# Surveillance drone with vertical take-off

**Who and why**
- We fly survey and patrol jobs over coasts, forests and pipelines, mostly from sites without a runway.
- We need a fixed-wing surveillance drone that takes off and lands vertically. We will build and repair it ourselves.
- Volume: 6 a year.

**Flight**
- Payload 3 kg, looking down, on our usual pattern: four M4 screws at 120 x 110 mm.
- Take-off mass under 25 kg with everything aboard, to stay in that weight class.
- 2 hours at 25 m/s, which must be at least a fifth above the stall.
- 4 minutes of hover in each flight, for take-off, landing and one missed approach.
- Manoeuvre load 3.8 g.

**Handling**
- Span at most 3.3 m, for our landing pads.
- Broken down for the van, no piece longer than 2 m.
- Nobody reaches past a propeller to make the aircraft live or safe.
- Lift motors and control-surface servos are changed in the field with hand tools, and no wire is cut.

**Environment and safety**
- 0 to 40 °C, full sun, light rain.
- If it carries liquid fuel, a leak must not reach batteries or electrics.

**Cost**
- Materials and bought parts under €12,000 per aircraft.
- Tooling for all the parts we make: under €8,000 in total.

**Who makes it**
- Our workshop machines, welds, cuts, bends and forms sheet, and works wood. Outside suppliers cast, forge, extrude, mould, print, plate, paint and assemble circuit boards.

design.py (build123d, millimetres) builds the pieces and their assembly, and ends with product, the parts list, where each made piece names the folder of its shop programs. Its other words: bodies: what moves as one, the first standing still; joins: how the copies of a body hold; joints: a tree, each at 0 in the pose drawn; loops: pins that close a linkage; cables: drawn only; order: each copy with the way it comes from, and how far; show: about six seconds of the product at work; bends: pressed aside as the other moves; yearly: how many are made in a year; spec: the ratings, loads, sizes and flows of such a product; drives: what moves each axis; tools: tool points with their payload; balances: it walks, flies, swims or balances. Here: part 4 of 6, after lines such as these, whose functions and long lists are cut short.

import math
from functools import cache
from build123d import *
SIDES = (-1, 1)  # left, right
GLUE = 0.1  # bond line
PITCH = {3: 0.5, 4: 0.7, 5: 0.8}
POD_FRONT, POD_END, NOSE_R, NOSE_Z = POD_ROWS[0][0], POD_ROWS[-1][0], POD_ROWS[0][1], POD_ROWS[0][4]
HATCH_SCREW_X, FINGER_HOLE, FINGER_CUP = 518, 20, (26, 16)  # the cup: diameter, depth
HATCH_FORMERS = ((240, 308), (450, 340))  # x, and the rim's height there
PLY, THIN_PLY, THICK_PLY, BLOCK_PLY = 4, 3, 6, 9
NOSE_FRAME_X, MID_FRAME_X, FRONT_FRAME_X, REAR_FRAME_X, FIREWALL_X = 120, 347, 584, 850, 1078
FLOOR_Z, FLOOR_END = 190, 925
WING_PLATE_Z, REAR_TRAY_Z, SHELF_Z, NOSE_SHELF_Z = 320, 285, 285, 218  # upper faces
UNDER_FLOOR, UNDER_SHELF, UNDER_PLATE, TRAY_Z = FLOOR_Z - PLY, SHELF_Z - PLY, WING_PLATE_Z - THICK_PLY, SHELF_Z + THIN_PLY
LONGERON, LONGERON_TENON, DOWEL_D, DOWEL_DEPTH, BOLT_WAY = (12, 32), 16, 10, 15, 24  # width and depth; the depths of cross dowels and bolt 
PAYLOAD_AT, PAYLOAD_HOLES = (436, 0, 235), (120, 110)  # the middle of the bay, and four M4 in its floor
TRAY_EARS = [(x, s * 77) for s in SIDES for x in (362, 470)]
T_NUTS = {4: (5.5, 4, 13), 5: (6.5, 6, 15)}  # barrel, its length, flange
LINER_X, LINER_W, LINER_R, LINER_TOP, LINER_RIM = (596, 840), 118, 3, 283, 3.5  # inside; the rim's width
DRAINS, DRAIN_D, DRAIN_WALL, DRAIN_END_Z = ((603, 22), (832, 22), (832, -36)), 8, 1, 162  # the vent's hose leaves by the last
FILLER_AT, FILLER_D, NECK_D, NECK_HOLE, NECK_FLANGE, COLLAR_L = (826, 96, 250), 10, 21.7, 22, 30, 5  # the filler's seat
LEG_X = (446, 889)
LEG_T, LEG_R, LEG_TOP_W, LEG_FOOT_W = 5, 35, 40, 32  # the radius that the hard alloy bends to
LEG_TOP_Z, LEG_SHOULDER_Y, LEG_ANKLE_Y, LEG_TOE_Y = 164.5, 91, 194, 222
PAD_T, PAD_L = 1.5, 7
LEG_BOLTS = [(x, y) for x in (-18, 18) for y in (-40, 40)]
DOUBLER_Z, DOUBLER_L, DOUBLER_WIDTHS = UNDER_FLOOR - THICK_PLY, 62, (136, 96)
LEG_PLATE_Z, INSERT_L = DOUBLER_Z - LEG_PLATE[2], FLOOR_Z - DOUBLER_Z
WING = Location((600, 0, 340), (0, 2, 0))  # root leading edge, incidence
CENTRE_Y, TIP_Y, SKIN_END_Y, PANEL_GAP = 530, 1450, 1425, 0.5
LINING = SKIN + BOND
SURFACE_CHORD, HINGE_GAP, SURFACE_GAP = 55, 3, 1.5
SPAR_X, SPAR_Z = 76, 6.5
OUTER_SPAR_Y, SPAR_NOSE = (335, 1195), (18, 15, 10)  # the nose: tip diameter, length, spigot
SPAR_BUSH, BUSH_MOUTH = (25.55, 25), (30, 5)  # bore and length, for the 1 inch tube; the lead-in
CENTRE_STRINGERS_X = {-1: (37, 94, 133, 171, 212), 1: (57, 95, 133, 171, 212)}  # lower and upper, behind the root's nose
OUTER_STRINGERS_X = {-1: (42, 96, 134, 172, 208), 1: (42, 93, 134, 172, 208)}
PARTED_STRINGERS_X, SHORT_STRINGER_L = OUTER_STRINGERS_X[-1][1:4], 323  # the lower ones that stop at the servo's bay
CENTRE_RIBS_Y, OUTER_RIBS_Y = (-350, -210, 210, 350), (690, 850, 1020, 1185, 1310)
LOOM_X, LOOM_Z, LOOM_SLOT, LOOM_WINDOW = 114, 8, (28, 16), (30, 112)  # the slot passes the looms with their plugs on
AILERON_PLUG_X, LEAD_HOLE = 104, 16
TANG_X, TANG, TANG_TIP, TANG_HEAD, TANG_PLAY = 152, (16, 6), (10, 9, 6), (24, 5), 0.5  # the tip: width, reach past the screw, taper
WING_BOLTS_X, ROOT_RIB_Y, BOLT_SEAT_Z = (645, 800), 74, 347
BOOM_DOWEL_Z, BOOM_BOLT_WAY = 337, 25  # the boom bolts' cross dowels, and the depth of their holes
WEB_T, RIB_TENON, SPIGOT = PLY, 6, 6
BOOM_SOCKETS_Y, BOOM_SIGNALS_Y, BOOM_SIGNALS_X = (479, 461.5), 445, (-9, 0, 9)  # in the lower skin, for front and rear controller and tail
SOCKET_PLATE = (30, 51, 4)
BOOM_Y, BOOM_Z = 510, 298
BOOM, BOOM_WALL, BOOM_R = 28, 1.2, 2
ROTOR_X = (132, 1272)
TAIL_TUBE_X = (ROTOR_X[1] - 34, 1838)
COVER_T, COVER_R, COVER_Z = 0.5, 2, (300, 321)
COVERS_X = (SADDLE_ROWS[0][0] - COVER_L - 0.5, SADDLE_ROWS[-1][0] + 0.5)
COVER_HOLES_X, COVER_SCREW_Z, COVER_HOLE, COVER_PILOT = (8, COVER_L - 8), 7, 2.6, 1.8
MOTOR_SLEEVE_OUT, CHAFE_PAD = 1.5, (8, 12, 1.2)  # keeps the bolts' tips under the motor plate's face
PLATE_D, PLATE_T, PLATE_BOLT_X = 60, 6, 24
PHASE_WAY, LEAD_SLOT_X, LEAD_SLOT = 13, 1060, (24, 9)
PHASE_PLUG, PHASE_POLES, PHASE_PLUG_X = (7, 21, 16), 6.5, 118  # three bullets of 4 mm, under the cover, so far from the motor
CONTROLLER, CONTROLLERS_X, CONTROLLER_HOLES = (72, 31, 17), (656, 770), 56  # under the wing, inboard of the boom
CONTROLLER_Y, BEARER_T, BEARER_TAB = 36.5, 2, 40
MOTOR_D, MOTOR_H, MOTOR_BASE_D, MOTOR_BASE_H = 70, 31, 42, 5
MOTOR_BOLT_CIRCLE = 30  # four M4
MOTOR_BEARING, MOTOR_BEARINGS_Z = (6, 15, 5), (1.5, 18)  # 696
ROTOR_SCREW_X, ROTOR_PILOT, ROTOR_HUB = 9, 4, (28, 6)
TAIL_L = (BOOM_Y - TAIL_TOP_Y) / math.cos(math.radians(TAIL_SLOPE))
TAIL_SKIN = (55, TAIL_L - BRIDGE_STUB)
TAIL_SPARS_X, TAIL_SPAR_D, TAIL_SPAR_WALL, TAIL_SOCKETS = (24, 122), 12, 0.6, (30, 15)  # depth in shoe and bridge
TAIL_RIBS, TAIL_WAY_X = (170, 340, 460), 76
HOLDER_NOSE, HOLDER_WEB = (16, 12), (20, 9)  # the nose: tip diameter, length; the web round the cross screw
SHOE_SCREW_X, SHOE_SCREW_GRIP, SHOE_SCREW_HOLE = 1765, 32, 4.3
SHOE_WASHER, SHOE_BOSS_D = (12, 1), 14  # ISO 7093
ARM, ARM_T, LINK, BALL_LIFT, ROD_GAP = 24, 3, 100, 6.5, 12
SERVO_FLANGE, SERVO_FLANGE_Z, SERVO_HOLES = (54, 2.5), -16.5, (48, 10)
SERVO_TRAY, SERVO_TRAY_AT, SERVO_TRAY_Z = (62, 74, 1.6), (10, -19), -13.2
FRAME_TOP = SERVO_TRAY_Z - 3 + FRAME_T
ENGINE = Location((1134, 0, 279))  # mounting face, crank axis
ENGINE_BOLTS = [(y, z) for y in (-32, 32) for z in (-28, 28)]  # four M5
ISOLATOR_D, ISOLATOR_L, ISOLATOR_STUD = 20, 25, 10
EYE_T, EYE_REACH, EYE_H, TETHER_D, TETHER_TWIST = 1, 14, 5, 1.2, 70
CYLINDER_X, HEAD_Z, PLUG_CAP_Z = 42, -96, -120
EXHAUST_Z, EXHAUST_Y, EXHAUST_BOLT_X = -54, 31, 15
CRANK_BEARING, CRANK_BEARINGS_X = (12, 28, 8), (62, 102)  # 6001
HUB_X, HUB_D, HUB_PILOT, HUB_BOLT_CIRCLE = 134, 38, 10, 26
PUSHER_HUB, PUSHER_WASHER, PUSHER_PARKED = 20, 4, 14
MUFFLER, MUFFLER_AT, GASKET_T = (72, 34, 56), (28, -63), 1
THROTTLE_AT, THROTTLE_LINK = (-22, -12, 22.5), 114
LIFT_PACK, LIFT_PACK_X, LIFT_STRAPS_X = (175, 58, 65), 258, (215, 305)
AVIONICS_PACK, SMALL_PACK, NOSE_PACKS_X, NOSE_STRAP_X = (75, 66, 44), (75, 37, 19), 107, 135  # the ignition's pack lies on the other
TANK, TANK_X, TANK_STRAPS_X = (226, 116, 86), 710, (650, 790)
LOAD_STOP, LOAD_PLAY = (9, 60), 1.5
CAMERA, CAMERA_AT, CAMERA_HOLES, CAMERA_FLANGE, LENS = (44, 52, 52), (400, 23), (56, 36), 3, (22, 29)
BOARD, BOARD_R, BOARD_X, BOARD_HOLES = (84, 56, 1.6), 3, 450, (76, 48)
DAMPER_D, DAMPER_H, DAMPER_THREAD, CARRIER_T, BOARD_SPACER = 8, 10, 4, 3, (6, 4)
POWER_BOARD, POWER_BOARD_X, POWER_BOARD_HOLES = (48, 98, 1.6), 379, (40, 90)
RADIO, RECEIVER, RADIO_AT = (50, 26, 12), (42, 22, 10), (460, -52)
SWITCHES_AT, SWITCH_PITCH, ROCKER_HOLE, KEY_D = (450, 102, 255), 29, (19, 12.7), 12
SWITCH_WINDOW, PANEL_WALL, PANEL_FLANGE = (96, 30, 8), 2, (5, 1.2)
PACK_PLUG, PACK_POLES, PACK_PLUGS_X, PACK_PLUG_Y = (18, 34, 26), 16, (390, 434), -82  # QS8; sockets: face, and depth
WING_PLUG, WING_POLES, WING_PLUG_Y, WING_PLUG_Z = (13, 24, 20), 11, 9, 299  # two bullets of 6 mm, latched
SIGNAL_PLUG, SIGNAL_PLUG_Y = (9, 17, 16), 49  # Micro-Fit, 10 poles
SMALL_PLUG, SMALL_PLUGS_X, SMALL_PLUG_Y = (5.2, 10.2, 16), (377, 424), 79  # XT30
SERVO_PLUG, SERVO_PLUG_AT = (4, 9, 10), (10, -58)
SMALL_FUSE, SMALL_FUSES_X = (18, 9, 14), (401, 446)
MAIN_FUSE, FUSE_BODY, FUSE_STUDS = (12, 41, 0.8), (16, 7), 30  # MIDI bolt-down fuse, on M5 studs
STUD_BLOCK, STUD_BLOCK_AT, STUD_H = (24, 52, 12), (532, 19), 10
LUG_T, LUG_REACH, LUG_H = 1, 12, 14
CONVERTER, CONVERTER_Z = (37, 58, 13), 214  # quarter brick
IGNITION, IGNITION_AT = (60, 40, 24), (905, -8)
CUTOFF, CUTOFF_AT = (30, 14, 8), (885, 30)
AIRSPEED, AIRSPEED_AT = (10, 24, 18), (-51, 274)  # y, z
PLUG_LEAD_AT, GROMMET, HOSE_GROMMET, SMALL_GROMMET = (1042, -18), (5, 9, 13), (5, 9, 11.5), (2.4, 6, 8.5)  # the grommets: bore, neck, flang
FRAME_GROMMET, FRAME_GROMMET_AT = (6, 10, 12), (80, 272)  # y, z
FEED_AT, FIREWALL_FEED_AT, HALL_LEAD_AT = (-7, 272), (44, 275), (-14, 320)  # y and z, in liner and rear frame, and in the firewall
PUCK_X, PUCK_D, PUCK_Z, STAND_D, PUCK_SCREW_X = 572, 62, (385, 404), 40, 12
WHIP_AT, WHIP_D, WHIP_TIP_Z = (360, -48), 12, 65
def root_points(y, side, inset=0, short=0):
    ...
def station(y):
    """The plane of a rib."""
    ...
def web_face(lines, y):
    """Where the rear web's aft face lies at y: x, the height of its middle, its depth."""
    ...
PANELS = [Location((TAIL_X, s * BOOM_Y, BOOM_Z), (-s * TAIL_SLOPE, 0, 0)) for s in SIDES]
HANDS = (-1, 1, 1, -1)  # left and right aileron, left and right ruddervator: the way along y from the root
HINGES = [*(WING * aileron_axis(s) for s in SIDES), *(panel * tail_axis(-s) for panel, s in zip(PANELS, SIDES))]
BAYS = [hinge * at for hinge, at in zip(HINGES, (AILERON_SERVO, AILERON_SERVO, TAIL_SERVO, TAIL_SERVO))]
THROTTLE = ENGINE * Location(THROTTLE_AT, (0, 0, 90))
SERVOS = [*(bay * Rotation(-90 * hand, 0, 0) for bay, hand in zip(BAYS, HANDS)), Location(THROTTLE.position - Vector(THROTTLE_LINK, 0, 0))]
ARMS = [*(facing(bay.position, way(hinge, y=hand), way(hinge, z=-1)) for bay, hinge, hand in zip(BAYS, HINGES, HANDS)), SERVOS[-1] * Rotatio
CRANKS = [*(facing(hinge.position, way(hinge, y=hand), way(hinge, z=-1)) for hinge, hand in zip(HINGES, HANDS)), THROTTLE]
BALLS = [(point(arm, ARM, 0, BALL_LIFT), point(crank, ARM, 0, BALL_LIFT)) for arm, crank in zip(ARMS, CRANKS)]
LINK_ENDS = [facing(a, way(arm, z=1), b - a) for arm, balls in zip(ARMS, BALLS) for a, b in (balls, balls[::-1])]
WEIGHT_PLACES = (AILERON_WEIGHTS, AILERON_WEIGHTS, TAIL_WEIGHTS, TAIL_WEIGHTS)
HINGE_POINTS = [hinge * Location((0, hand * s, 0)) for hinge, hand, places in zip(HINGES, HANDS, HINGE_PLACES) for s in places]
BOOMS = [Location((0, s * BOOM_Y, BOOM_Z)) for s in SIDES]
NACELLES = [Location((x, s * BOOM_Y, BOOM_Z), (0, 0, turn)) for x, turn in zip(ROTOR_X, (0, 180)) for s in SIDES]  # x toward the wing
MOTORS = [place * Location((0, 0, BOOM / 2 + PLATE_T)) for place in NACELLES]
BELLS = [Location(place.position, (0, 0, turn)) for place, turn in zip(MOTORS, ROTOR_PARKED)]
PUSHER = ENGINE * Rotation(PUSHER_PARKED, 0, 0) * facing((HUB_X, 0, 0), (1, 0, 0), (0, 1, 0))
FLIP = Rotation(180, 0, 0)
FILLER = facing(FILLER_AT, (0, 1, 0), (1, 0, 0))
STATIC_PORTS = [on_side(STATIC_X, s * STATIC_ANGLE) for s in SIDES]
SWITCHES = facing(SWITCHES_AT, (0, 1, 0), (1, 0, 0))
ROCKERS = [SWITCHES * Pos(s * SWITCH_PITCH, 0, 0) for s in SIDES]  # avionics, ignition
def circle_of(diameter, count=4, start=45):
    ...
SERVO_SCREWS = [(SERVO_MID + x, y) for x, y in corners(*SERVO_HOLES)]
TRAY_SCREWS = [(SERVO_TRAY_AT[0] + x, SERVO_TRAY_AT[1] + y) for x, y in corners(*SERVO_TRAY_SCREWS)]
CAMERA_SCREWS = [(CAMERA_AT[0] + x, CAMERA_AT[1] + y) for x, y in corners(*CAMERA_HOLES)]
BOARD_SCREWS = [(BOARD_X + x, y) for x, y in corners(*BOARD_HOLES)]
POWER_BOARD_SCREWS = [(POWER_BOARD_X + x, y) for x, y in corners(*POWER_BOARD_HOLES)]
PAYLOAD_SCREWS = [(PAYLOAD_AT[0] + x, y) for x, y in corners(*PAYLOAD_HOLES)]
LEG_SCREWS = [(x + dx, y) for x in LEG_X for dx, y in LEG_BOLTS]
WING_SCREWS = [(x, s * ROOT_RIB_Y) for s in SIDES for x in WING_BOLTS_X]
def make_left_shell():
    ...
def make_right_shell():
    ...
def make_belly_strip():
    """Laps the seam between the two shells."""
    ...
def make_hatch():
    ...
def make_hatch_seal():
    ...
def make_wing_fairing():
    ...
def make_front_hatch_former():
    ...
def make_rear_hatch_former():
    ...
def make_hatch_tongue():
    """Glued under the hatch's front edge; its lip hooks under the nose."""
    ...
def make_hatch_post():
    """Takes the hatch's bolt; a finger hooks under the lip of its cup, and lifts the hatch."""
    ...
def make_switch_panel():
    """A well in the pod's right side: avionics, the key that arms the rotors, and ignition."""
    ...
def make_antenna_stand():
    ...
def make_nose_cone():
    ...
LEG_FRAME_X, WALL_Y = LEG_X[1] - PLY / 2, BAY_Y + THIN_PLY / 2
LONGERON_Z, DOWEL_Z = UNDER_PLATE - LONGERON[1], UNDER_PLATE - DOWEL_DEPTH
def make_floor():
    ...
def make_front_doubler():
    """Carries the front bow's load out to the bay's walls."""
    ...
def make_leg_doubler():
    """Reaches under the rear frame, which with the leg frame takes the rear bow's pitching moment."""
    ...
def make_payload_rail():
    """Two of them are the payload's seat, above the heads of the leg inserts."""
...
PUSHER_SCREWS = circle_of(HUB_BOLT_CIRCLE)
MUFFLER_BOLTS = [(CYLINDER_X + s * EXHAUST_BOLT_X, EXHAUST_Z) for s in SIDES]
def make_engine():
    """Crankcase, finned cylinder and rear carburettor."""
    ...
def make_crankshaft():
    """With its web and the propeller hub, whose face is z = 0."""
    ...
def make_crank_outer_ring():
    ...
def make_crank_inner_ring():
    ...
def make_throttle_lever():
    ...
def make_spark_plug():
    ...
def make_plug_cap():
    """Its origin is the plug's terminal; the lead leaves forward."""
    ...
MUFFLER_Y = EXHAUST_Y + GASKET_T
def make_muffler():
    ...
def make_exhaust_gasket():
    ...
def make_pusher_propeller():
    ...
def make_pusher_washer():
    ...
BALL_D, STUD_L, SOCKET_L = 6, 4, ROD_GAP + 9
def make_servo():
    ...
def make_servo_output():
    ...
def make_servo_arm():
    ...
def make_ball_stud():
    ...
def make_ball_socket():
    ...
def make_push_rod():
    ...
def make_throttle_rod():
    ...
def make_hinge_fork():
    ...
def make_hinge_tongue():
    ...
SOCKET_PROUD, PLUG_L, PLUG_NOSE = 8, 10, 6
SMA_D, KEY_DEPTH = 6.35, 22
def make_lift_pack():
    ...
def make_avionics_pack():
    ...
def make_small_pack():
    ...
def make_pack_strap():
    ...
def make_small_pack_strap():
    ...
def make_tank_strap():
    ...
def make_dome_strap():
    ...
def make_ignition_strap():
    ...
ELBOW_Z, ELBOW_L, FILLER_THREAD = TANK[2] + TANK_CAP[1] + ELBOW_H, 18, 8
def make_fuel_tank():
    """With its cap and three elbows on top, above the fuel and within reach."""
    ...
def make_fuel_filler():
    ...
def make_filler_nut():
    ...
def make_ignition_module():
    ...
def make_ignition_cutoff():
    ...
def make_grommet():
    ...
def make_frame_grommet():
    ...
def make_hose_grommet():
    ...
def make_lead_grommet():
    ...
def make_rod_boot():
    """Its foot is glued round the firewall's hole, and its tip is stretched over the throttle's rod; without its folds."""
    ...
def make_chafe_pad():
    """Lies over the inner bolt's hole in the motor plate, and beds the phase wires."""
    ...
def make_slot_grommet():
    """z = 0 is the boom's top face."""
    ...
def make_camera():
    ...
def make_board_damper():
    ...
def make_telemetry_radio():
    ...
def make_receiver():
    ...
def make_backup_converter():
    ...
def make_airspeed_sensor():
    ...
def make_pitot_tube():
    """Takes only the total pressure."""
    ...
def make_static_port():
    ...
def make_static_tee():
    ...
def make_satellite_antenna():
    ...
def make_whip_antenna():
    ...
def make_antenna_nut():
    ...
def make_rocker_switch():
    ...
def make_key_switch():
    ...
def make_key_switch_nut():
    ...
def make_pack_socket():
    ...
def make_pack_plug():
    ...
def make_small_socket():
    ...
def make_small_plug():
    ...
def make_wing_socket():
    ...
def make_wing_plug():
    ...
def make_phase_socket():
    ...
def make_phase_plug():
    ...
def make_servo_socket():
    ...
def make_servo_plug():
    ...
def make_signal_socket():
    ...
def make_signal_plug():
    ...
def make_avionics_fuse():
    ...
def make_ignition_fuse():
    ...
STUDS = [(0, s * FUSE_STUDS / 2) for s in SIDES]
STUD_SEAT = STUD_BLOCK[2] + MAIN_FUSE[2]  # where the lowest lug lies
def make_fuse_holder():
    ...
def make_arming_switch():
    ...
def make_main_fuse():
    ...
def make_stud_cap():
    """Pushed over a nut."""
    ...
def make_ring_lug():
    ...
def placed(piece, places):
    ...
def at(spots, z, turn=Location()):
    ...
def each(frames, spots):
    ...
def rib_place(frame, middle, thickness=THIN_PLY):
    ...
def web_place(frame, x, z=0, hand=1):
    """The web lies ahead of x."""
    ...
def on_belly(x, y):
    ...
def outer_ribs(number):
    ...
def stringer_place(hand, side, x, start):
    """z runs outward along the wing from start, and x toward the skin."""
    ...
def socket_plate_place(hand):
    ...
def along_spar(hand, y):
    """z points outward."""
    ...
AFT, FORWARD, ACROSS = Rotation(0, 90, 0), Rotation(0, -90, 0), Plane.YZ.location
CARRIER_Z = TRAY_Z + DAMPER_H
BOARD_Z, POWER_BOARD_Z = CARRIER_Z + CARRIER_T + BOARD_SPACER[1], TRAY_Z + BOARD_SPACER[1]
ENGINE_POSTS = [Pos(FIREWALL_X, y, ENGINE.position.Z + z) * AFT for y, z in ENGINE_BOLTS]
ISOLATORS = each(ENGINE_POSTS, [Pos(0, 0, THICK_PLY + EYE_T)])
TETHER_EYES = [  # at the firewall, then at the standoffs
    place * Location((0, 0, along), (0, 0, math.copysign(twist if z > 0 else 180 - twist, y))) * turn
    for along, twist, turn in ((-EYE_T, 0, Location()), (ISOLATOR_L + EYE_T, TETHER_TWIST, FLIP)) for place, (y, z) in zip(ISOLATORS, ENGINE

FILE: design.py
CRANK_SEATS = [PUSHER * Pos(0, 0, x - HUB_X) for x in CRANK_BEARINGS_X]
MOTOR_SEATS = [Pos(0, 0, z) for z in MOTOR_BEARINGS_Z]
PLATES = each(NACELLES, [Pos(0, 0, BOOM / 2)])
ROTORS = each(BELLS, [Pos(0, 0, MOTOR_H)])
CONTROLLERS = at([(x, s * (BOOM_Y - CONTROLLER_Y)) for x in CONTROLLERS_X for s in SIDES], BOOM_Z - BOOM / 2)
PHASE_SOCKETS = each(NACELLES, [Pos(PHASE_PLUG_X, 0, (BOOM + PHASE_PLUG[0]) / 2) * FORWARD])
BALL_SEATS = [place * Pos(ARM, 0, BALL_LIFT) for pair in zip(ARMS, CRANKS) for place in pair]
RODS = each(LINK_ENDS[::2], [Pos(ROD_GAP, 0, 0) * FORWARD])
HORNS = [hinge * Pos(0, hand * HORN_Y, 0) for hinge, hand in zip(HINGES, HANDS)]
WEIGHTS = [hinge * Pos(0, hand * s, 0) for hinge, hand, places in zip(HINGES, HANDS, WEIGHT_PLACES) for s in places]
TAILS = list(zip(PANELS, HANDS[2:]))
WHOLE_STRINGERS = [(side, x) for side in SIDES for x in OUTER_STRINGERS_X[side] if side > 0 or x not in PARTED_STRINGERS_X]
CENTRE_STRINGERS = [stringer_place(1, side, x, -CENTRE_STRINGER_L / 2) for side in SIDES for x in CENTRE_STRINGERS_X[side]]
OUTER_STRINGERS = [stringer_place(s, side, x, PANEL_Y + 0.5) for s in SIDES for side, x in WHOLE_STRINGERS]
SHORT_STRINGERS = [stringer_place(s, -1, x, start) for s in SIDES for start in (PANEL_Y + 0.5, OUTER_RIBS_Y[2] - 0.5) for x in PARTED_STRINGERS_X]
SOCKET_PLATES = [socket_plate_place(s) for s in SIDES]
PACK_SOCKETS = at([(x, PACK_PLUG_Y) for x in PACK_PLUGS_X], SHELF_Z + SOCKET_PROUD, Rotation(0, 0, -90))
SMALL_SOCKETS = at([(x, SMALL_PLUG_Y) for x in SMALL_PLUGS_X], SHELF_Z + SOCKET_PROUD)  # avionics, ignition
SMALL_FUSES = at([(x, SMALL_PLUG_Y) for x in SMALL_FUSES_X], SHELF_Z)
FRAME_MOUTH_X, PLATE_MOUTH_Z = FRONT_FRAME_X + SOCKET_PROUD - 2, SOCKET_PLATE[2] - LINING - SOCKET_PROUD + 2
WING_SOCKETS = [  # in the front frame, plus up on the left and down on the right; under the wing, one for each speed controller
    *(Pos(FRAME_MOUTH_X, s * WING_PLUG_Y, WING_PLUG_Z) * AFT * Rotation(0, 0, 90 * s) for s in SIDES),
    *each(SOCKET_PLATES, at([(0, y - SOCKET_PLATE_Y) for y in BOOM_SOCKETS_Y], PLATE_MOUTH_Z, FLIP * Rotation(0, 0, -90)))]
SIGNAL_SOCKETS = at([(FRAME_MOUTH_X, s * SIGNAL_PLUG_Y) for s in SIDES], WING_PLUG_Z, AFT * Rotation(0, 0, 90))
SERVO_SOCKETS = [  # beside four servos, in the tail tubes' ends, in the centre wing's ends, three in each socket plate
    *(bay * Pos(SERVO_PLUG_AT[0], hand * SERVO_PLUG_AT[1], FRAME_TOP + SERVO_PLUG[0] / 2) * FORWARD for bay, hand in zip(BAYS, HANDS)),
    *each(BOOMS, [Pos(TAIL_TUBE_X[1] + HOLDER_NOSE[1], 0, 0) * AFT]), *(WING * Location((AILERON_PLUG_X, s * CENTRE_Y, LOOM_Z), (-90 * s, 0, 0)) for s in SIDES),
    *(plate * Pos(s * x, BOOM_SIGNALS_Y - SOCKET_PLATE_Y, PLATE_MOUTH_Z) * FLIP for plate, s in zip(SOCKET_PLATES, SIDES) for x in BOOM_SIGNALS_X)]
STUD_BLOCKS = [Location((STUD_BLOCK_AT[0], s * STUD_BLOCK_AT[1], FLOOR_Z), (0, 0, 90)) for s in SIDES]  # fuse and switch, side by side; y points forward
LUG_TURNS = (([0], [180, 10, -45]), ([145], [0, 170, 225]))  # on each block, front stud: from the packs; rear stud: thin leads, own wing, other wing
STUD_STACKS = [(block_place * Pos(0, end * FUSE_STUDS / 2, STUD_SEAT), turns) for block_place, studs in zip(STUD_BLOCKS, LUG_TURNS) for end, turns in zip((1, -1), studs)]
LUGS = [stud * Location((0, 0, k * LUG_T), (0, 0, turn)) for stud, turns in STUD_STACKS for k, turn in enumerate(turns)]
STUD_NUTS = [stud * Pos(0, 0, len(turns) * LUG_T) for stud, turns in STUD_STACKS]
FRAME_GROMMETS = [*at([(x, s * FRAME_GROMMET_AT[0]) for x in (FRONT_FRAME_X, REAR_FRAME_X) for s in SIDES], FRAME_GROMMET_AT[1], AFT), Pos(REAR_FRAME_X, *FEED_AT) * AFT]
COVER_SCREWS = each(BOOMS, [Location((x, s * (BOOM / 2 + GLUE + COVER_T), COVER_SCREW_Z), (-90 * s, 0, 0)) for s in SIDES for x in COVER_SCREWS_X])
SHOE_SCREWS = [Pos(SHOE_SCREW_X, s * BOOM_Y, BOOM_Z) * Rotation(-90 * s, 0, 0) for s in SIDES]
BOOM_SCREWS = [(x, s * BOOM_Y) for s in SIDES for x in WING_BOLTS_X]
CROSS_DOWELS = [Location((x, y, z), (0, 0, 180 * (y > 0))) for spots, z in ((WING_SCREWS, DOWEL_Z), (BOOM_SCREWS, BOOM_DOWEL_Z)) for x, y in spots]  # in the longerons, then in the boom ribs
LOCKS = [WING * Location((TANG_X, s * BOOM_Y, 0), (0, 0, 90 - 90 * s)) for s in SIDES]
PITOT, SENSOR = Pos(0, 0, NOSE_Z) * FORWARD, Pos(NOSE_FRAME_X + PLY + AIRSPEED[0] / 2, *AIRSPEED_AT)
TANK_PLACE, PAYLOAD_Z, CAMERA_Z = Pos(TANK_X, 0, TANK_Z), FLOOR_Z + PLY, FLOOR_Z + 2 * PLY
STOPPED = [(LIFT_PACK_X, LIFT_PACK[0], -1, FLOOR_Z), (NOSE_PACKS_X, AVIONICS_PACK[0], -1, NOSE_SHELF_Z)]  # middle, length, the side that no frame stops, height
LARGE_T_NUTS = [Pos(HATCH_SCREW_X, 0, UNDER_PLATE) * FLIP, *each(ENGINE_POSTS, [FLIP])]
SMALL_T_NUTS = [*at(CAMERA_SCREWS, PAYLOAD_Z, FLIP), *at(PAYLOAD_SCREWS, UNDER_FLOOR, FLIP), *at(TRAY_EARS, UNDER_SHELF, FLIP)]
SHOE_SEATS = each(SHOE_SCREWS, [turn * Pos(0, 0, SHOE_SCREW_GRIP / 2) for turn in (Location(), FLIP)])  # outboard and inboard

if __name__ == "__main__":
    assembly = Compound(children=[
        Pos(0, 0, UNDER_FLOOR) * make_floor(),  # Floor-1
        Pos(LEG_X[0], 0, DOUBLER_Z) * make_front_doubler(),  # Front doubler-1
        Pos(LEG_X[1], 0, DOUBLER_Z) * make_leg_doubler(),  # Leg doubler-1
        *placed(make_load_stop(), [Pos(x + s * ((length + LOAD_STOP[0]) / 2 + LOAD_PLAY), 0, z) for x, length, s, z in STOPPED]),  # Load stop
        Pos(NOSE_FRAME_X, 0, 0) * ACROSS * make_nose_frame(),  # Nose frame-1
        Pos(0, 0, NOSE_SHELF_Z - PLY) * make_nose_shelf(),  # Nose shelf-1
        Pos(MID_FRAME_X, 0, 0) * ACROSS * make_mid_frame(),  # Mid frame-1
        *placed(make_bay_wall(), [rib_place(Location(), s * WALL_Y) for s in SIDES]),  # Bay wall
        Pos(0, 0, UNDER_SHELF) * make_left_shelf(),  # Left shelf-1
        Pos(0, 0, UNDER_SHELF) * make_right_shelf(),  # Right shelf-1
        Pos(FRONT_FRAME_X, 0, 0) * ACROSS * make_front_frame(),  # Front frame-1
        Pos(FRONT_FRAME_X, 0, 0) * ACROSS * make_belly_frame(),  # Belly frame-1
        Pos(FRONT_FRAME_X, 0, 0) * ACROSS * make_deck_frame(),  # Deck frame-1
        Pos(LEG_FRAME_X, 0, 0) * ACROSS * make_leg_frame(),  # Leg frame-1
        Pos(REAR_FRAME_X, 0, 0) * ACROSS * make_rear_frame(),  # Rear frame-1
        Pos(FIREWALL_X, 0, 0) * ACROSS * make_firewall(),  # Firewall-1
        *placed(make_longeron(), [rib_place(Location(), s * ROOT_RIB_Y, LONGERON[0]) for s in SIDES]),  # Longeron
        *placed(make_cross_dowel(), CROSS_DOWELS),  # Cross dowel
        Pos(0, 0, UNDER_PLATE) * make_wing_plate(),  # Wing plate-1
        Pos(0, 0, REAR_TRAY_Z - PLY) * make_rear_tray(),  # Rear tray-1
        Location() * make_left_shell(),  # Left shell-1
        Location() * make_right_shell(),  # Right shell-1
        Location() * make_belly_strip(),  # Belly strip-1
        PITOT * make_nose_cone(),  # Nose cone-1
        PITOT * make_pitot_tube(),  # Pitot tube-1
        STATIC_PORTS[0] * make_static_tee(),  # Static tee-1
        STATIC_PORTS[1] * make_static_port(),  # Static port-1
        Location() * make_hatch(),  # Hatch-1
        Location() * make_hatch_seal(),  # Hatch seal-1
        Location() * make_hatch_tongue(),  # Hatch tongue-1
        Location() * make_hatch_post(),  # Hatch post-1
        Pos(HATCH_FORMERS[0][0], 0, 0) * ACROSS * make_front_hatch_former(),  # Front hatch former-1
        Pos(HATCH_FORMERS[1][0], 0, 0) * ACROSS * make_rear_hatch_former(),  # Rear hatch former-1
        Location() * make_wing_fairing(),  # Wing fairing-1
        Pos(PUCK_X, 0, 0) * make_antenna_stand(),  # Antenna stand-1
        Pos(PUCK_X, 0, PUCK_Z[0]) * make_satellite_antenna(),  # Satellite antenna-1
        *placed(make_puck_screw(), at([(PUCK_X + s * PUCK_SCREW_X, 0) for s in SIDES], PUCK_Z[0] - 3, FLIP)),  # Puck screw
        Pos(*WHIP_AT, UNDER_FLOOR) * make_whip_antenna(),  # Whip antenna-1
        Pos(*WHIP_AT, FLOOR_Z) * make_antenna_nut(),  # Antenna nut-1
        *placed(make_large_t_nut(), LARGE_T_NUTS),  # Large T nut
        *placed(make_small_t_nut(), SMALL_T_NUTS),  # Small T nut
        *placed(make_wing_bolt(), at(WING_SCREWS, BOLT_SEAT_Z)),  # Wing bolt
        Pos(HATCH_SCREW_X, 0, BOLT_SEAT_Z) * make_hatch_bolt(),  # Hatch bolt-1

        *placed(make_leg_bow(), [Pos(x, 0, 0) for x in LEG_X]),  # Leg bow
        *placed(make_foot_pad(), [Pos(x, s * (LEG_TOE_Y - PAD_L / 2), 0) for x in LEG_X for s in SIDES]),  # Foot pad
        *placed(make_leg_spacer(), at(LEG_SCREWS, LEG_TOP_Z)),  # Leg spacer
        *placed(make_leg_plate(), at([(x, y) for x in LEG_X for dx, y in LEG_BOLTS if dx > 0], LEG_PLATE_Z)),  # Leg plate
        *placed(make_leg_insert(), at(LEG_SCREWS, FLOOR_Z)),  # Leg insert
        *placed(make_leg_bolt(), at(LEG_SCREWS, LEG_TOP_Z - LEG_T, FLIP)),  # Leg bolt

        Pos(0, 0, SHELF_Z) * make_avionics_tray(),  # Avionics tray-1
        *placed(make_frame_screw(), at(TRAY_EARS, TRAY_Z)),  # Frame screw
        *placed(make_payload_rail(), [Location((PAYLOAD_AT[0], 0, FLOOR_Z), (0, 0, turn)) for turn in (180, 0)]),  # Payload rail
        Pos(0, 0, PAYLOAD_Z) * make_payload_plate(),  # Payload plate-1
        *placed(make_payload_screw(), at(PAYLOAD_SCREWS, CAMERA_Z)),  # Payload screw
        *placed(make_camera_screw(), at(CAMERA_SCREWS, CAMERA_Z + CAMERA_FLANGE)),  # Camera screw
        *placed(make_damper_screw(), at(BOARD_SCREWS, SHELF_Z, FLIP)),  # Damper screw
        *placed(make_board_damper(), at(BOARD_SCREWS, TRAY_Z)),  # Board damper
        Pos(BOARD_X, 0, CARRIER_Z) * make_board_carrier(),  # Board carrier-1
        Pos(BOARD_X, 0, BOARD_Z) * make_flight_computer(),  # Flight computer-1
        Pos(POWER_BOARD_X, 0, POWER_BOARD_Z) * make_power_board(),  # Power board-1
        *placed(make_board_spacer(), [*at(BOARD_SCREWS, CARRIER_Z + CARRIER_T), *at(POWER_BOARD_SCREWS, TRAY_Z)]),  # Board spacer
        *placed(make_board_screw(), [*at(BOARD_SCREWS, BOARD_Z + BOARD[2]), *at(POWER_BOARD_SCREWS, POWER_BOARD_Z + POWER_BOARD[2])]),  # Board screw
        *placed(make_board_nut(), at(POWER_BOARD_SCREWS, SHELF_Z, FLIP)),  # Board nut
        Pos(*RADIO_AT, TRAY_Z) * make_telemetry_radio(),  # Telemetry radio-1
        Pos(RADIO_AT[0], -RADIO_AT[1], TRAY_Z) * make_receiver(),  # Receiver-1
        Location() * make_switch_panel(),  # Switch panel-1
        *placed(make_rocker_switch(), ROCKERS),  # Rocker switch
        SWITCHES * make_key_switch(),  # Key switch-1
        SWITCHES * Pos(0, 0, -PANEL_WALL) * FLIP * make_key_switch_nut(),  # Key switch nut-1
        *placed(make_pack_socket(), PACK_SOCKETS),  # Pack socket
        *placed(make_pack_plug(), PACK_SOCKETS),  # Pack plug
        *placed(make_small_socket(), SMALL_SOCKETS),  # Small socket
        *placed(make_small_plug(), SMALL_SOCKETS),  # Small plug
        SMALL_FUSES[0] * make_avionics_fuse(),  # Avionics fuse-1
        SMALL_FUSES[1] * make_ignition_fuse(),  # Ignition fuse-1
        *placed(make_wing_socket(), WING_SOCKETS),  # Wing socket
        *placed(make_wing_plug(), WING_SOCKETS),  # Wing plug
        *placed(make_signal_socket(), SIGNAL_SOCKETS),  # Signal socket
        *placed(make_signal_plug(), SIGNAL_SOCKETS),  # Signal plug
        *placed(make_frame_grommet(), FRAME_GROMMETS),  # Frame grommet
        *placed(make_ring_lug(), LUGS),  # Ring lug
        *placed(make_stud_nut(), STUD_NUTS),  # Stud nut
        *placed(make_stud_cap(), STUD_NUTS),  # Stud cap
        STUD_BLOCKS[0] * make_fuse_holder(),  # Fuse holder-1
        STUD_BLOCKS[0] * Pos(0, 0, STUD_BLOCK[2]) * make_main_fuse(),  # Main fuse-1
        STUD_BLOCKS[1] * make_arming_switch(),  # Arming switch-1
        Pos(FRONT_FRAME_X, 0, CONVERTER_Z) * FORWARD * make_backup_converter(),  # Backup converter-1
        Pos(*CAMERA_AT, CAMERA_Z) * make_camera(),  # Camera-1
        SENSOR * make_airspeed_sensor(),  # Airspeed sensor-1
        *placed(make_lift_pack(), at([(LIFT_PACK_X, s * LIFT_PACK[1] / 2) for s in SIDES], FLOOR_Z)),  # Lift pack
        *placed(make_pack_strap(), [Pos(x, 0, UNDER_FLOOR) for x in LIFT_STRAPS_X]),  # Pack strap
        Pos(NOSE_PACKS_X, 0, NOSE_SHELF_Z) * make_avionics_pack(),  # Avionics pack-1
        Pos(NOSE_PACKS_X, 0, NOSE_SHELF_Z + AVIONICS_PACK[2]) * make_small_pack(),  # Small pack-1
        Pos(NOSE_STRAP_X, 0, NOSE_SHELF_Z - PLY) * make_small_pack_strap(),  # Small pack strap-1
        TANK_PLACE * make_fuel_tank(),  # Fuel tank-1
        Location() * make_tank_liner(),  # Tank liner-1
        Location() * make_liner_lid(),  # Liner lid-1
        Pos(0, 0, LID_Z) * make_lid_seal(),  # Lid seal-1
        *placed(make_drain_pipe(), at(DRAINS, DRAIN_END_Z)),  # Drain pipe
        Pos(TANK_STRAPS_X[0], 0, UNDER_FLOOR) * make_tank_strap(),  # Tank strap-1
        Pos(TANK_STRAPS_X[1], 0, UNDER_FLOOR) * make_dome_strap(),  # Dome strap-1
        Location() * make_filler_neck(),  # Filler neck-1
        FILLER * make_fuel_filler(),  # Fuel filler-1
        FILLER * Pos(0, 0, -PANEL_WALL) * FLIP * make_filler_nut(),  # Filler nut-1
        Pos(*IGNITION_AT, REAR_TRAY_Z) * make_ignition_module(),  # Ignition module-1
        Pos(*IGNITION_AT, REAR_TRAY_Z - PLY) * make_ignition_strap(),  # Ignition strap-1
        Pos(*CUTOFF_AT, REAR_TRAY_Z) * make_ignition_cutoff(),  # Ignition cutoff-1
        *placed(make_grommet(), [on_belly(*PLUG_LEAD_AT), Pos(LINER_X[1], *FEED_AT) * AFT]),  # Grommet
        Pos(FIREWALL_X, *FIREWALL_FEED_AT) * AFT * make_hose_grommet(),  # Hose grommet-1
        Pos(FIREWALL_X, *HALL_LEAD_AT) * AFT * make_lead_grommet(),  # Lead grommet-1
        Pos(FIREWALL_X, BALLS[-1][0].Y, BALLS[-1][0].Z) * FORWARD * make_rod_boot(),  # Rod boot-1

        ENGINE * make_engine(),  # Engine-1
        PUSHER * make_crankshaft(),  # Crankshaft-1
        *placed(make_crank_outer_ring(), CRANK_SEATS),  # Crank outer ring
        *placed(make_crank_inner_ring(), CRANK_SEATS),  # Crank inner ring
        THROTTLE * make_throttle_lever(),  # Throttle lever-1
        ENGINE * Pos(CYLINDER_X, 0, HEAD_Z) * make_spark_plug(),  # Spark plug-1
        ENGINE * Pos(CYLINDER_X, 0, PLUG_CAP_Z) * make_plug_cap(),  # Plug cap-1
        ENGINE * station(MUFFLER_Y).location * Pos(CYLINDER_X, EXHAUST_Z) * make_exhaust_gasket(),  # Exhaust gasket-1
        ENGINE * make_muffler(),  # Muffler-1
        *placed(make_muffler_bolt(), [ENGINE * Location((x, MUFFLER_Y + MUFFLER[1], z), (-90, 0, 0)) for x, z in MUFFLER_BOLTS]),  # Muffler bolt
        *placed(make_engine_standoff(), each(ISOLATORS, [Pos(0, 0, ISOLATOR_L + EYE_T)])),  # Engine standoff
        *placed(make_engine_isolator(), ISOLATORS),  # Engine isolator
        *placed(make_tether_eye(), TETHER_EYES),  # Tether eye
        *placed(make_engine_bolt(), [ENGINE * Pos(BACKPLATE_T, y, z) * AFT for y, z in ENGINE_BOLTS]),  # Engine bolt
        PUSHER * make_pusher_propeller(),  # Pusher propeller-1
        PUSHER * Pos(0, 0, PUSHER_HUB) * make_pusher_washer(),  # Pusher washer-1
        *placed(make_long_screw(), each([PUSHER], at(PUSHER_SCREWS, PUSHER_HUB + PUSHER_WASHER))),  # Long screw

        along_spar(1, -CENTRE_Y) * make_centre_spar(),  # Centre spar-1
        *placed(make_spar_bush(), [along_spar(s, y) for s in SIDES for y in (OUTER_SPAR_Y[0] + SPAR_BUSH[1], CENTRE_Y)]),  # Spar bush
        *placed(make_root_rib(), [Pos(0, s * ROOT_RIB_Y, 0) for s in SIDES]),  # Root rib
        *placed(make_centre_rib(), [rib_place(WING, y) for y in CENTRE_RIBS_Y]),  # Centre rib
        *placed(make_boom_rib(), [Pos(0, s * BOOM_Y, 0) for s in SIDES]),  # Boom rib
        *placed(make_wing_washer(), at(WING_SCREWS, WASHER_SEAT_Z)),  # Wing washer
        *placed(make_lock_screw(), each(LOCKS, [Pos(0, 0, LOCK_SEAT)])),  # Lock screw
        *placed(make_centre_stringer(), CENTRE_STRINGERS),  # Centre stringer
        WING * make_centre_nose_strip(),  # Centre nose strip-1
        *placed(make_socket_plate(), SOCKET_PLATES),  # Socket plate
        web_place(WING * Pos(0, 0, -GLUE / 2), *web_face(root_points, 0)[:2]) * make_centre_web(),  # Centre web-1
        WING * make_centre_lower_skin(),  # Centre lower skin-1
        WING * make_centre_upper_skin(),  # Centre upper skin-1
        *placed(make_outer_spar(), [along_spar(s, OUTER_SPAR_Y[0]) for s in SIDES]),  # Outer spar
        *placed(make_spar_nose(), [along_spar(s, OUTER_SPAR_Y[0]) * FLIP for s in SIDES]),  # Spar nose
        *placed(make_outer_root_rib(), [rib_place(WING, s * (PANEL_Y + BLOCK_PLY / 2), BLOCK_PLY) for s in SIDES]),  # Outer root rib
        *placed(make_wing_tang(), each(LOCKS, [Pos(0, 0, SPAR_Z - TANG[1] / 2)])),  # Wing tang
        *placed(make_outer_rib_a(), outer_ribs(1)),  # Outer rib A

        *placed(make_outer_rib_b(), outer_ribs(2)),  # Outer rib B
        *placed(make_outer_rib_c(), outer_ribs(3)),  # Outer rib C
        *placed(make_outer_rib_d(), outer_ribs(4)),  # Outer rib D
        *placed(make_outer_rib_e(), outer_ribs(5)),  # Outer rib E
        *placed(make_outer_web(), [web_place(hinge, -HINGE_GAP, 0, hand) for hinge, hand in zip(HINGES, SIDES)]),  # Outer web
        *placed(make_outer_stringer(), OUTER_STRINGERS),  # Outer stringer
        *placed(make_short_stringer(), SHORT_STRINGERS),  # Short stringer
        WING * Location((0, -CENTRE_Y, 0), (0, 0, NOSE_SWEEP)) * make_left_nose_strip(),  # Left nose strip-1
        WING * OUTER_NOSE * make_right_nose_strip(),  # Right nose strip-1
        WING * make_left_lower_skin(),  # Left lower skin-1
        WING * make_left_upper_skin(),  # Left upper skin-1
        WING * make_right_lower_skin(),  # Right lower skin-1
        WING * make_right_upper_skin(),  # Right upper skin-1
        WING * make_left_wing_tip(),  # Left wing tip-1
        WING * make_right_wing_tip(),  # Right wing tip-1
        BAYS[0] * make_left_servo_frame(),  # Left servo frame-1
        BAYS[1] * make_right_servo_frame(),  # Right servo frame-1

        HINGES[0] * make_left_aileron(),  # Left aileron-1
        HINGES[1] * make_right_aileron(),  # Right aileron-1
        HINGES[2] * make_left_ruddervator(),  # Left ruddervator-1
        HINGES[3] * make_right_ruddervator(),  # Right ruddervator-1
        *placed(make_hinge_block(), each(HINGE_POINTS, [Pos(-HINGE_GAP - WEB_T, 0, 0) * FORWARD])),  # Hinge block
        *placed(make_hinge_fork(), HINGE_POINTS),  # Hinge fork
        *placed(make_hinge_tongue(), HINGE_POINTS),  # Hinge tongue
        *placed(make_aileron_horn(), HORNS[:2]),  # Aileron horn
        *placed(make_tail_horn(), HORNS[2:]),  # Tail horn
        *placed(make_balance_weight(), WEIGHTS),  # Balance weight
        *placed(make_horn_insert(), each(CRANKS[:4], [Pos(ARM, 0, ARM_T / 2)])),  # Horn insert
        *placed(make_servo_tray_a(), [BAYS[1], BAYS[2]]),  # Servo tray A
        *placed(make_servo_tray_b(), [BAYS[0], BAYS[3]]),  # Servo tray B
        *placed(make_tray_screw(), [bay * Pos(x, hand * y, SERVO_TRAY_Z) * FLIP for bay, hand in zip(BAYS, HANDS) for x, y in TRAY_SCREWS]),  # Tray screw
        *placed(make_servo(), SERVOS),  # Servo
        *placed(make_servo_output(), ARMS),  # Servo output
        *placed(make_servo_arm(), ARMS),  # Servo arm
        *placed(make_small_screw(), each(ARMS, [Pos(0, 0, ARM_T / 2)])),  # Small screw
        *placed(make_servo_screw(), each(SERVOS, at(SERVO_SCREWS, SERVO_FLANGE_Z + SERVO_FLANGE[1]))),  # Servo screw
        *placed(make_servo_socket(), SERVO_SOCKETS),  # Servo socket
        *placed(make_servo_plug(), SERVO_SOCKETS),  # Servo plug
        THROTTLE_MOUNT * make_throttle_servo_mount(),  # Throttle servo mount-1
        *placed(make_jam_nut(), each(LINK_ENDS, [Pos(SOCKET_L, 0, 0) * AFT])),  # Jam nut
        *placed(make_ball_stud(), BALL_SEATS),  # Ball stud
        *placed(make_ball_socket(), LINK_ENDS),  # Ball socket
        *placed(make_push_rod(), RODS[:4]),  # Push rod
        RODS[4] * make_throttle_rod(),  # Throttle rod-1

        *placed(make_boom_tube(), BOOMS),  # Boom tube
        *placed(make_tail_tube(), BOOMS),  # Tail tube
        *placed(make_tail_socket_holder(), each(BOOMS, [Pos(TAIL_TUBE_X[1], 0, 0) * AFT])),  # Tail socket holder
        *placed(make_boom_sleeve(), each(BOOMS, [Pos(x, 0, -BOOM / 2) for x in WING_BOLTS_X])),  # Boom sleeve
        *placed(make_motor_sleeve(), each(BOOMS, [Pos(x, 0, -BOOM / 2 - MOTOR_SLEEVE_OUT) for x in MOTOR_BOLTS_X])),  # Motor sleeve
        *placed(make_phase_socket(), PHASE_SOCKETS),  # Phase socket
        *placed(make_phase_plug(), PHASE_SOCKETS),  # Phase plug
        *placed(make_slot_grommet(), each(BOOMS, [Pos(LEAD_SLOT_X, 0, BOOM / 2)])),  # Slot grommet
        *placed(make_boom_bearer(), [BOOMS[0] * Pos(0, 0, -BOOM / 2) * FLIP, BOOMS[1] * Pos(0, 0, -BOOM / 2 - BEARER_T)]),  # Boom bearer
        *placed(make_speed_controller(), CONTROLLERS),  # Speed controller
        *placed(make_controller_screw(), each(CONTROLLERS, at(CONTROLLER_SCREWS, -BEARER_T, FLIP))),  # Controller screw
        *placed(make_front_nacelle(), NACELLES[:2]),  # Front nacelle
        *placed(make_rear_nacelle(), each(BOOMS, [Pos(ROTOR_X[1], 0, 0)])),  # Rear nacelle
        *placed(make_boom_cover(), each(BOOMS, [Pos(x, 0, 0) for x in COVERS_X])),  # Boom cover
        *placed(make_cover_screw(), COVER_SCREWS),  # Cover screw
        BOOMS[0] * make_left_boom_saddle(),  # Left boom saddle-1
        BOOMS[1] * make_right_boom_saddle(),  # Right boom saddle-1
        *placed(make_boom_bolt(), at(BOOM_SCREWS, BOOM_Z - BOOM / 2 - BEARER_T, FLIP)),  # Boom bolt
        *placed(make_motor_plate(), PLATES),  # Motor plate
        *placed(make_plate_bolt(), each(NACELLES, at([(s * PLATE_BOLT_X, 0) for s in SIDES], -BOOM / 2 - MOTOR_SLEEVE_OUT, FLIP))),  # Plate bolt
        *placed(make_chafe_pad(), each(MOTORS, [Pos((MOTOR_BASE_D + PLATE_D) / 4, 0, 0)])),  # Chafe pad
        *placed(make_motor_screw(), each(PLATES, at(circle_of(MOTOR_BOLT_CIRCLE), 0, FLIP))),  # Motor screw
        *placed(make_lift_stator(), MOTORS),  # Lift stator
        *placed(make_lift_bell(), BELLS),  # Lift bell
        *placed(make_motor_outer_ring(), each(MOTORS, MOTOR_SEATS)),  # Motor outer ring
        *placed(make_motor_inner_ring(), each(MOTORS, MOTOR_SEATS)),  # Motor inner ring
        *placed(make_clockwise_rotor(), [ROTORS[0], ROTORS[3]]),  # Clockwise rotor
        *placed(make_anticlockwise_rotor(), [ROTORS[1], ROTORS[2]]),  # Anticlockwise rotor
        *placed(make_rotor_screw(), each(ROTORS, at(ROTOR_SCREWS, ROTOR_HUB[1]))),  # Rotor screw

        PANELS[0] * Pos(0, TAIL_L, 0) * make_tail_bridge(),  # Tail bridge-1
        PANELS[0] * make_left_tail_shoe(),  # Left tail shoe-1
        PANELS[1] * make_right_tail_shoe(),  # Right tail shoe-1
        *placed(make_shoe_washer(), SHOE_SEATS),  # Shoe washer
        *placed(make_shoe_screw(), each(SHOE_SEATS[::2], [Pos(0, 0, SHOE_WASHER[1])])),  # Shoe screw
        *placed(make_shoe_nut(), each(SHOE_SEATS[1::2], [Pos(0, 0, SHOE_WASHER[1])])),  # Shoe nut
        *placed(make_tail_spar(), [panel * Location((x, hand * (TAIL_SKIN[0] - TAIL_SOCKETS[0] + 0.5), 0), (-90 * hand, 0, 0)) for panel, hand in TAILS for x in TAIL_SPARS_X]),  # Tail spar
        *placed(make_tail_rib(), [rib_place(panel, hand * s) for panel, hand in TAILS for s in TAIL_RIBS]),  # Tail rib
        *placed(make_tail_web(), [web_place(hinge, -HINGE_GAP, 0, hand) for hinge, hand in zip(HINGES[2:], HANDS[2:])]),  # Tail web
        *placed(make_tail_nose_strip(), [PANELS[0], PANELS[1] * FLIP]),  # Tail nose strip
        *placed(make_tail_outer_skin(), [panel * Pos(0, hand * sum(TAIL_SKIN) / 2, 0) for panel, hand in TAILS]),  # Tail outer skin
        PANELS[0] * make_left_tail_inner_skin(),  # Left tail inner skin-1
        PANELS[1] * make_right_tail_inner_skin(),  # Right tail inner skin-1
        *placed(make_tail_servo_frame(), [BAYS[2], BAYS[3] * Pos(0, -2 * SERVO_TRAY_AT[1], 0)]),  # Tail servo frame
    ])


# ---------------------------------------------------------------- pieces

def made(material, finish, *names):
    return {name: {"folder": name.lower().replace(" ", "_"), "material": material, "finish": finish} for name in names}


def bought(name, finish, material, grams, *threads):
    return {"bought": name, "finish": finish, "material": material, "grams": grams, **({"threads": list(threads)} if threads else {})}


def thread(d, start, end, male=False, pitch=None):
    return {"male": male, "d": d, "pitch": pitch or PITCH[d], "from": list(start), "to": list(end)}


def tapped(d, spots, start, end):
    return [thread(d, (x, y, start), (x, y, end)) for x, y in spots]


MOTOR_UNIT = "brushless outrunner motor 6015, 210 rpm/V, 12S, 65 A"
ENGINE_UNIT = "two-stroke petrol motor 33 cc, 2.8 kW, with carburettor and Hall sensor"
SERVO_UNIT = "digital servo 40 x 20 x 38, 7.4 V, 2.5 N m, steel gears"
LINK_UNIT, HINGE_UNIT = "ball link M3 with threaded stud", "pinned hinge point 4 mm"
AXIS = [(0, 0)]
STUD_THREADS = [thread(5, (x, y, STUD_SEAT), (x, y, STUD_SEAT + STUD_H), True) for x, y in STUDS]

# Paint is two-pack polyurethane, and varnish epoxy: both bear petrol
PIECES = {
    **made("plywood", "birch", "Floor", "Front doubler", "Leg doubler", "Load stop", "Nose frame", "Nose shelf", "Mid frame", "Bay wall", "Left shelf", "Right shelf", "Front frame", "Belly frame",
           "Deck frame", "Rear frame", "Leg frame", "Firewall", "Wing plate", "Rear tray", "Avionics tray", "Front hatch former", "Rear hatch former", "Centre rib", "Centre web", "Outer root rib",
           *(f"Outer rib {k}" for k in "ABCDE"), "Outer web", "Tail rib", "Tail web", "Hinge block", "Longeron", "Payload rail", "Payload plate"),
    **made("spruce", "spruce", "Centre stringer", "Outer stringer", "Short stringer"),
    **made("ABS", "white paint", "Left shell", "Right shell", "Wing fairing", "Nose cone", "Centre lower skin", "Centre upper skin", "Left lower skin", "Left upper skin", "Right lower skin",
           "Right upper skin", "Tail outer skin", "Left tail inner skin", "Right tail inner skin"),
    **made("ABS", "white plastic", "Belly strip", "Centre nose strip", "Left nose strip", "Right nose strip", "Tail nose strip"),
    **made("ABS", "#8e9092 paint", "Hatch"),
    **made("PA12", "white paint", "Left wing tip", "Right wing tip", "Front nacelle", "Rear nacelle", "Left boom saddle", "Right boom saddle", "Tail bridge", "Left tail shoe", "Right tail shoe",
           "Switch panel", "Filler neck", "Tank liner", "Liner lid"),
    **made("PA12", "white plastic", "Hatch tongue", "Hatch post", "Root rib", "Boom rib", "Left servo frame", "Right servo frame", "Tail servo frame", "Servo tray A", "Servo tray B", "Throttle servo mount",
           "Tail socket holder", "Socket plate", "Spar nose", "Tail horn"),
    **made("PA12", "black plastic", "Antenna stand", "Aileron horn"),
    **made("cedar", "white paint", "Left aileron", "Right aileron", "Left ruddervator", "Right ruddervator"),
    **made("aluminium 6061-T6", "black paint", "Boom tube", "Boom bearer"),
    **made("aluminium 6061-T6", "white paint", "Tail tube"),
    **made("aluminium 5052-H32", "white paint", "Boom cover"),
    **made("aluminium 6061-T6", "aluminium", "Leg spacer", "Leg plate", "Leg insert", "Drain pipe", "Engine standoff", "Wing tang", "Boom sleeve", "Motor sleeve", "Motor plate"),
    **made("aluminium 7075-T6", "black paint", "Leg bow"),
    **made("aluminium 7075-T6", "aluminium", "Centre spar", "Outer spar", "Tail spar"),
    **made("mild steel S235", "zinc steel", "Board carrier", "Balance weight"),
    **made("phenolic laminate", "#2e2420 plastic", "Foot pad", "Spar bush"),
    **made("FR4", "green", "Flight computer", "Power board"),
    **{name: {"bought": size} for name, size in {
        "Leg bolt": "ISO7380 M5x30", "Wing bolt": "ISO4762 M5x55", "Boom bolt": "ISO7380 M5x60", "Plate bolt": "ISO7380 M5x35", "Engine bolt": "ISO4762 M5x20", "Muffler bolt": "ISO4762 M5x45",
        "Long screw": "ISO4762 M4x35", "Frame screw": "ISO7380 M4x10", "Motor screw": "ISO10642 M4x10", "Lock screw": "ISO4762 M5x20", "Rotor screw": "ISO4762 M3x12",
        "Camera screw": "ISO7380 M4x8", "Damper screw": "ISO7380 M3x6", "Board screw": "ISO7380 M3x12", "Controller screw": "ISO7380 M3x6", "Cover screw": "TAPPING 2.2x4.5",
        "Puck screw": "ISO7380 M3x8", "Small screw": "ISO7380 M3x6", "Jam nut": "ISO4032 M3", "Board nut": "ISO4032 M3", "Servo screw": "TAPPING 2.9x9.5",
        "Tray screw": "TAPPING 2.2x6.5", "Shoe nut": "ISO10511 M4", "Stud nut": "ISO7040 M5",
        "Hatch bolt": "ISO4762 M5x35", "Shoe screw": "ISO4762 M4x40", "Payload screw": "ISO7380 M4x16",
        "Horn insert": "INSERT M3x4", "Push rod": f"ROD M3x{LINK - 2 * ROD_GAP}", "Throttle rod": f"ROD M3x{THROTTLE_LINK - 2 * ROD_GAP}", "Rocker switch": "SWITCH rocker"}.items()},
    "Large T nut": bought("pronged T-nut M5", "zinc steel", "steel", 2.5, *tapped(5, AXIS, FLANGE_T, -T_NUTS[5][1])),
    "Small T nut": bought("pronged T-nut M4", "zinc steel", "steel", 1.5, *tapped(4, AXIS, FLANGE_T, -T_NUTS[4][1])),
    "Cross dowel": bought("cross dowel M5, 10 x 12", "zinc steel", "steel", 5.5, *tapped(5, AXIS, DOWEL_D / 2, -DOWEL_D / 2)),
    "Shoe washer": bought("wide washer ISO 7093, 4.3 x 12 x 1", "steel", "stainless steel", 0.8),
    "Wing washer": bought("washer NF E 25-514 series M, 5.3 x 12 x 1", "steel", "stainless steel", 0.7),
    "Board spacer": bought("spacer 3.2 x 6 x 4", "aluminium", "aluminium", 0.2),
    "Engine isolator": bought("silicone bobbin mount 20 x 25, 40 Shore A, to 200 C, steel studs M5 at both ends, 4.5 N/mm in shear, 30 N/mm along", "black rubber", "silicone", 17,
                              *(thread(5, (0, 0, z), (0, 0, z + s * ISOLATOR_STUD), True) for s, z in zip(SIDES, (0, ISOLATOR_L)))),
    "Tether eye": bought("eye M5, swaged on stainless wire rope 1.2, 800 N", "steel", "stainless steel", 1.3),
    "Lid seal": bought("self-adhesive closed-cell NBR foam tape 3 x 1.5", "dark grey foam", "foam NBR", 1),
    "Chafe pad": bought("self-adhesive silicone pad 8 x 12 x 1.2", "black rubber", "silicone", 0.1),
    "Hatch seal": bought("self-adhesive foam sealing tape 2 x 1.5", "dark grey foam", "foam", 1),
    "Lift stator": bought(MOTOR_UNIT, "#3a2c28 paint", "aluminium", 195, *tapped(4, circle_of(MOTOR_BOLT_CIRCLE), 0, MOTOR_BASE_H)),
    "Lift bell": bought(MOTOR_UNIT, "#26262a paint", "aluminium", 110, *tapped(3, ROTOR_SCREWS, MOTOR_H, BELL_HUB_Z)),
    "Motor outer ring": bought(MOTOR_UNIT, "steel", "steel", 2.8),
    "Motor inner ring": bought(MOTOR_UNIT, "steel", "steel", 1.1),
    "Clockwise rotor": bought("carbon rotor 20 x 8 inch, clockwise", "black plastic", "carbon fibre", 40),
    "Anticlockwise rotor": bought("carbon rotor 20 x 8 inch, anticlockwise", "black plastic", "carbon fibre", 40),
    "Speed controller": bought("brushless speed controller 80 A, 12S, splash-proof, with capacitors and isolated input", "black plastic", "aluminium", 80, *tapped(3, CONTROLLER_SCREWS, 0, 6)),
    "Engine": bought(ENGINE_UNIT, "aluminium", "aluminium", 640, *(thread(5, (x, EXHAUST_Y, z), (x, EXHAUST_Y - 12, z)) for x, z in MUFFLER_BOLTS),
                     thread(10, (CYLINDER_X, 0, HEAD_Z), (CYLINDER_X, 0, HEAD_Z + 10), pitch=1)),
    "Crankshaft": bought(ENGINE_UNIT, "blackened steel", "steel", 225, *tapped(4, PUSHER_SCREWS, 0, -13)),
    "Crank outer ring": bought(ENGINE_UNIT, "steel", "steel", 15),
    "Crank inner ring": bought(ENGINE_UNIT, "steel", "steel", 7),
    "Throttle lever": bought(ENGINE_UNIT, "zinc steel", "steel", 8, *tapped(3, [(ARM, 0)], ARM_T / 2, -ARM_T / 2)),
    "Spark plug": bought("spark plug CM6, M10 x 1", "zinc steel", "steel", 15, thread(10, (0, 0, 0), (0, 0, 8.5), True, 1)),
    "Plug cap": bought("shielded spark plug cap", "black rubber", "silicone", 14),
    "Exhaust gasket": bought("exhaust gasket for a 33 cc engine", "dark grey paint", "graphite", 1),
    "Muffler": bought("side muffler for a 33 cc engine", "aluminium", "aluminium", 75),
    "Pusher propeller": bought("wooden pusher propeller 18 x 10 inch", "#e3b577 paint", "beech", 66),
    "Pusher washer": bought("propeller clamp washer, four M4 on 26", "blackened steel", "aluminium", 11),
    "Servo": bought(SERVO_UNIT, "black plastic", "PA6", 58),
    "Servo output": bought(SERVO_UNIT, "steel", "steel", 5, *tapped(3, AXIS, 0.3, -6)),
    "Servo arm": bought("servo arm 24 mm, 25 teeth", "blackened steel", "aluminium", 2, *tapped(3, [(ARM, 0)], ARM_T / 2, -ARM_T / 2)),
    "Ball stud": bought(LINK_UNIT, "steel", "steel", 1.4, thread(3, (0, 0, ARM_T / 2 - BALL_LIFT), (0, 0, ARM_T / 2 - BALL_LIFT - STUD_L), True)),
    "Ball socket": bought(LINK_UNIT, "black plastic", "PA6", 0.6, thread(3, (SOCKET_L, 0, 0), (ROD_GAP - 2, 0, 0))),
    "Hinge fork": bought(HINGE_UNIT, "white plastic", "PA6", 0.3),
    "Hinge tongue": bought(HINGE_UNIT, "white plastic", "PA6", 0.3),
    "Lift pack": bought("lithium-polymer battery 6S 22.2 V 10 Ah 25C, with protection and thermistor", "#2b3f66 plastic", "PVC", 1350),
    "Avionics pack": bought("lithium-ion battery 2S 7.2 V 15 Ah 30 A, six cells 21700, with protection and thermistor", "#2b3f66 plastic", "PVC", 430),
    "Small pack": bought("lithium-ion battery 2S 7.2 V 3.5 Ah, two cells 18650, with protection and thermistor", "#2b3f66 plastic", "PVC", 105),
    **{name: bought(f"hook-and-loop strap 20 x {length}", "black fabric", "fabric", grams)
       for name, length, grams in (("Pack strap", 450, 8), ("Small pack strap", 300, 5), ("Tank strap", 500, 9), ("Dome strap", 550, 10), ("Ignition strap", 200, 3))},
    "Fuel tank": bought("petrol tank 2.1 l, with weighted filter pickup, roll-over valve in the vent, and three barbed elbows with clamp nuts for hose 3 x 5", "#e8e6dc plastic", "HDPE", 165),
    "Fuel filler": bought("petrol filler valve M10 x 1, with barb and clamp nut for hose 3 x 5", "aluminium", "aluminium", 6, thread(FILLER_D, (0, 0, 0), (0, 0, -FILLER_THREAD), True, 1)),
    "Filler nut": bought("panel nut M10 x 1", "aluminium", "aluminium", 0.6, thread(FILLER_D, (0, 0, 0), (0, 0, 3), pitch=1)),
    "Ignition module": bought("capacitor-discharge ignition 4.8 to 8.4 V", "aluminium", "aluminium", 110),
    "Ignition cutoff": bought("opto-isolated ignition switch 3 A, normally open", "black plastic", "ABS", 8),
    "Grommet": bought("NBR grommet, bore 5, for a hole of 9", "black rubber", "rubber NBR", 0.3),
    "Frame grommet": bought("NBR grommet, bore 6, for a hole of 10 in a wall of 4", "black rubber", "rubber NBR", 0.6),
    "Hose grommet": bought("NBR grommet, bore 5, for a hole of 9 in a wall of 6", "black rubber", "rubber NBR", 0.7),
    "Lead grommet": bought("NBR grommet, bore 2.4, for a hole of 6 in a wall of 6", "black rubber", "rubber NBR", 0.4),
    "Rod boot": bought("NBR bellows 24 x 25 for a push rod of 3", "black rubber", "rubber NBR", 1),
    "Slot grommet": bought("oval cable grommet for a slot 24 x 9", "black rubber", "rubber", 0.9),
    "Camera": bought("mapping camera 7.4 V 4 W, with lens", "black plastic", "aluminium", 190),
    "Board damper": bought("silicone gel bobbin mount 8 x 10, M3 both ends, 0.4 N/mm", "black rubber", "silicone", 1, *tapped(3, AXIS, 0, DAMPER_THREAD), *tapped(3, AXIS, DAMPER_H, DAMPER_H - DAMPER_THREAD)),
    "Telemetry radio": bought("telemetry radio 900 MHz 1 W, 5 V", "aluminium", "aluminium", 24),
    "Receiver": bought("control receiver 2.4 GHz, 5 V", "black plastic", "ABS", 12),
    "Airspeed sensor": bought("differential pressure sensor 1 psi, I2C, 5 V", "black plastic", "ABS", 5),
    "Pitot tube": bought("pitot probe 4 x 70, with nipple", "aluminium", "aluminium", 3),
    "Static port": bought("flush static port 6 mm, with nipple", "white plastic", "PA6", 0.4),
    "Static tee": bought("flush static port 6 mm, with two nipples", "white plastic", "PA6", 0.4),
    "Satellite antenna": bought("GNSS receiver with compass, 62 mm, 5 V", "#2c3a3c plastic", "ABS", 48, *tapped(3, [(s * PUCK_SCREW_X, 0) for s in SIDES], 0, 7)),
    "Whip antenna": bought("whip antenna 900 MHz on a bulkhead SMA jack", "black plastic", "TPE", 16, thread(SMA_D, (0, 0, 0), (0, 0, 11), True, 0.706)),
    "Antenna nut": bought("SMA nut 1/4-36", "brass", "brass", 0.5, thread(SMA_D, (0, 0, 0), (0, 0, 2), pitch=0.706)),
    "Key switch": bought("key switch M12, 1 A", "chrome", "zinc", 14, thread(KEY_D, (0, 0, 0), (0, 0, -10), True, 0.75)),
    "Key switch nut": bought("panel nut M12 x 0.75", "chrome", "brass", 1, thread(KEY_D, (0, 0, 0), (0, 0, 2.5), pitch=0.75)),
    "Pack socket": bought("panel socket QS8, spark-proof, 110 A, 300 A peak", "black plastic", "PA6", 24),
    "Pack plug": bought("plug QS8, 110 A, 300 A peak", "black plastic", "PA6", 20),
    "Small socket": bought("panel socket XT30, 15 A, 30 A peak", "yellow plastic", "PA6", 2),
    "Small plug": bought("plug XT30, 15 A, 30 A peak", "yellow plastic", "PA6", 1),
    "Servo socket": bought("servo socket, 3 poles on 2.54, with latch", "black plastic", "PA6", 0.6),
    "Servo plug": bought("servo plug, 3 poles on 2.54", "black plastic", "PA6", 0.5),
    "Avionics fuse": bought("mini blade fuse 25 A 32 V in a panel holder", "black plastic", "PA6", 4),
    "Ignition fuse": bought("mini blade fuse 3 A 32 V in a panel holder", "black plastic", "PA6", 4),
    "Wing socket": bought("panel socket, 2 poles of 6 mm, 75 A, 150 A peak", "yellow plastic", "PA6", 11),
    "Wing plug": bought("plug, 2 poles of 6 mm, 75 A, 150 A peak, with latch", "yellow plastic", "PA6", 9),
    "Phase socket": bought("socket, 3 poles of 4 mm, 50 A, 100 A peak", "black plastic", "PA6", 5),
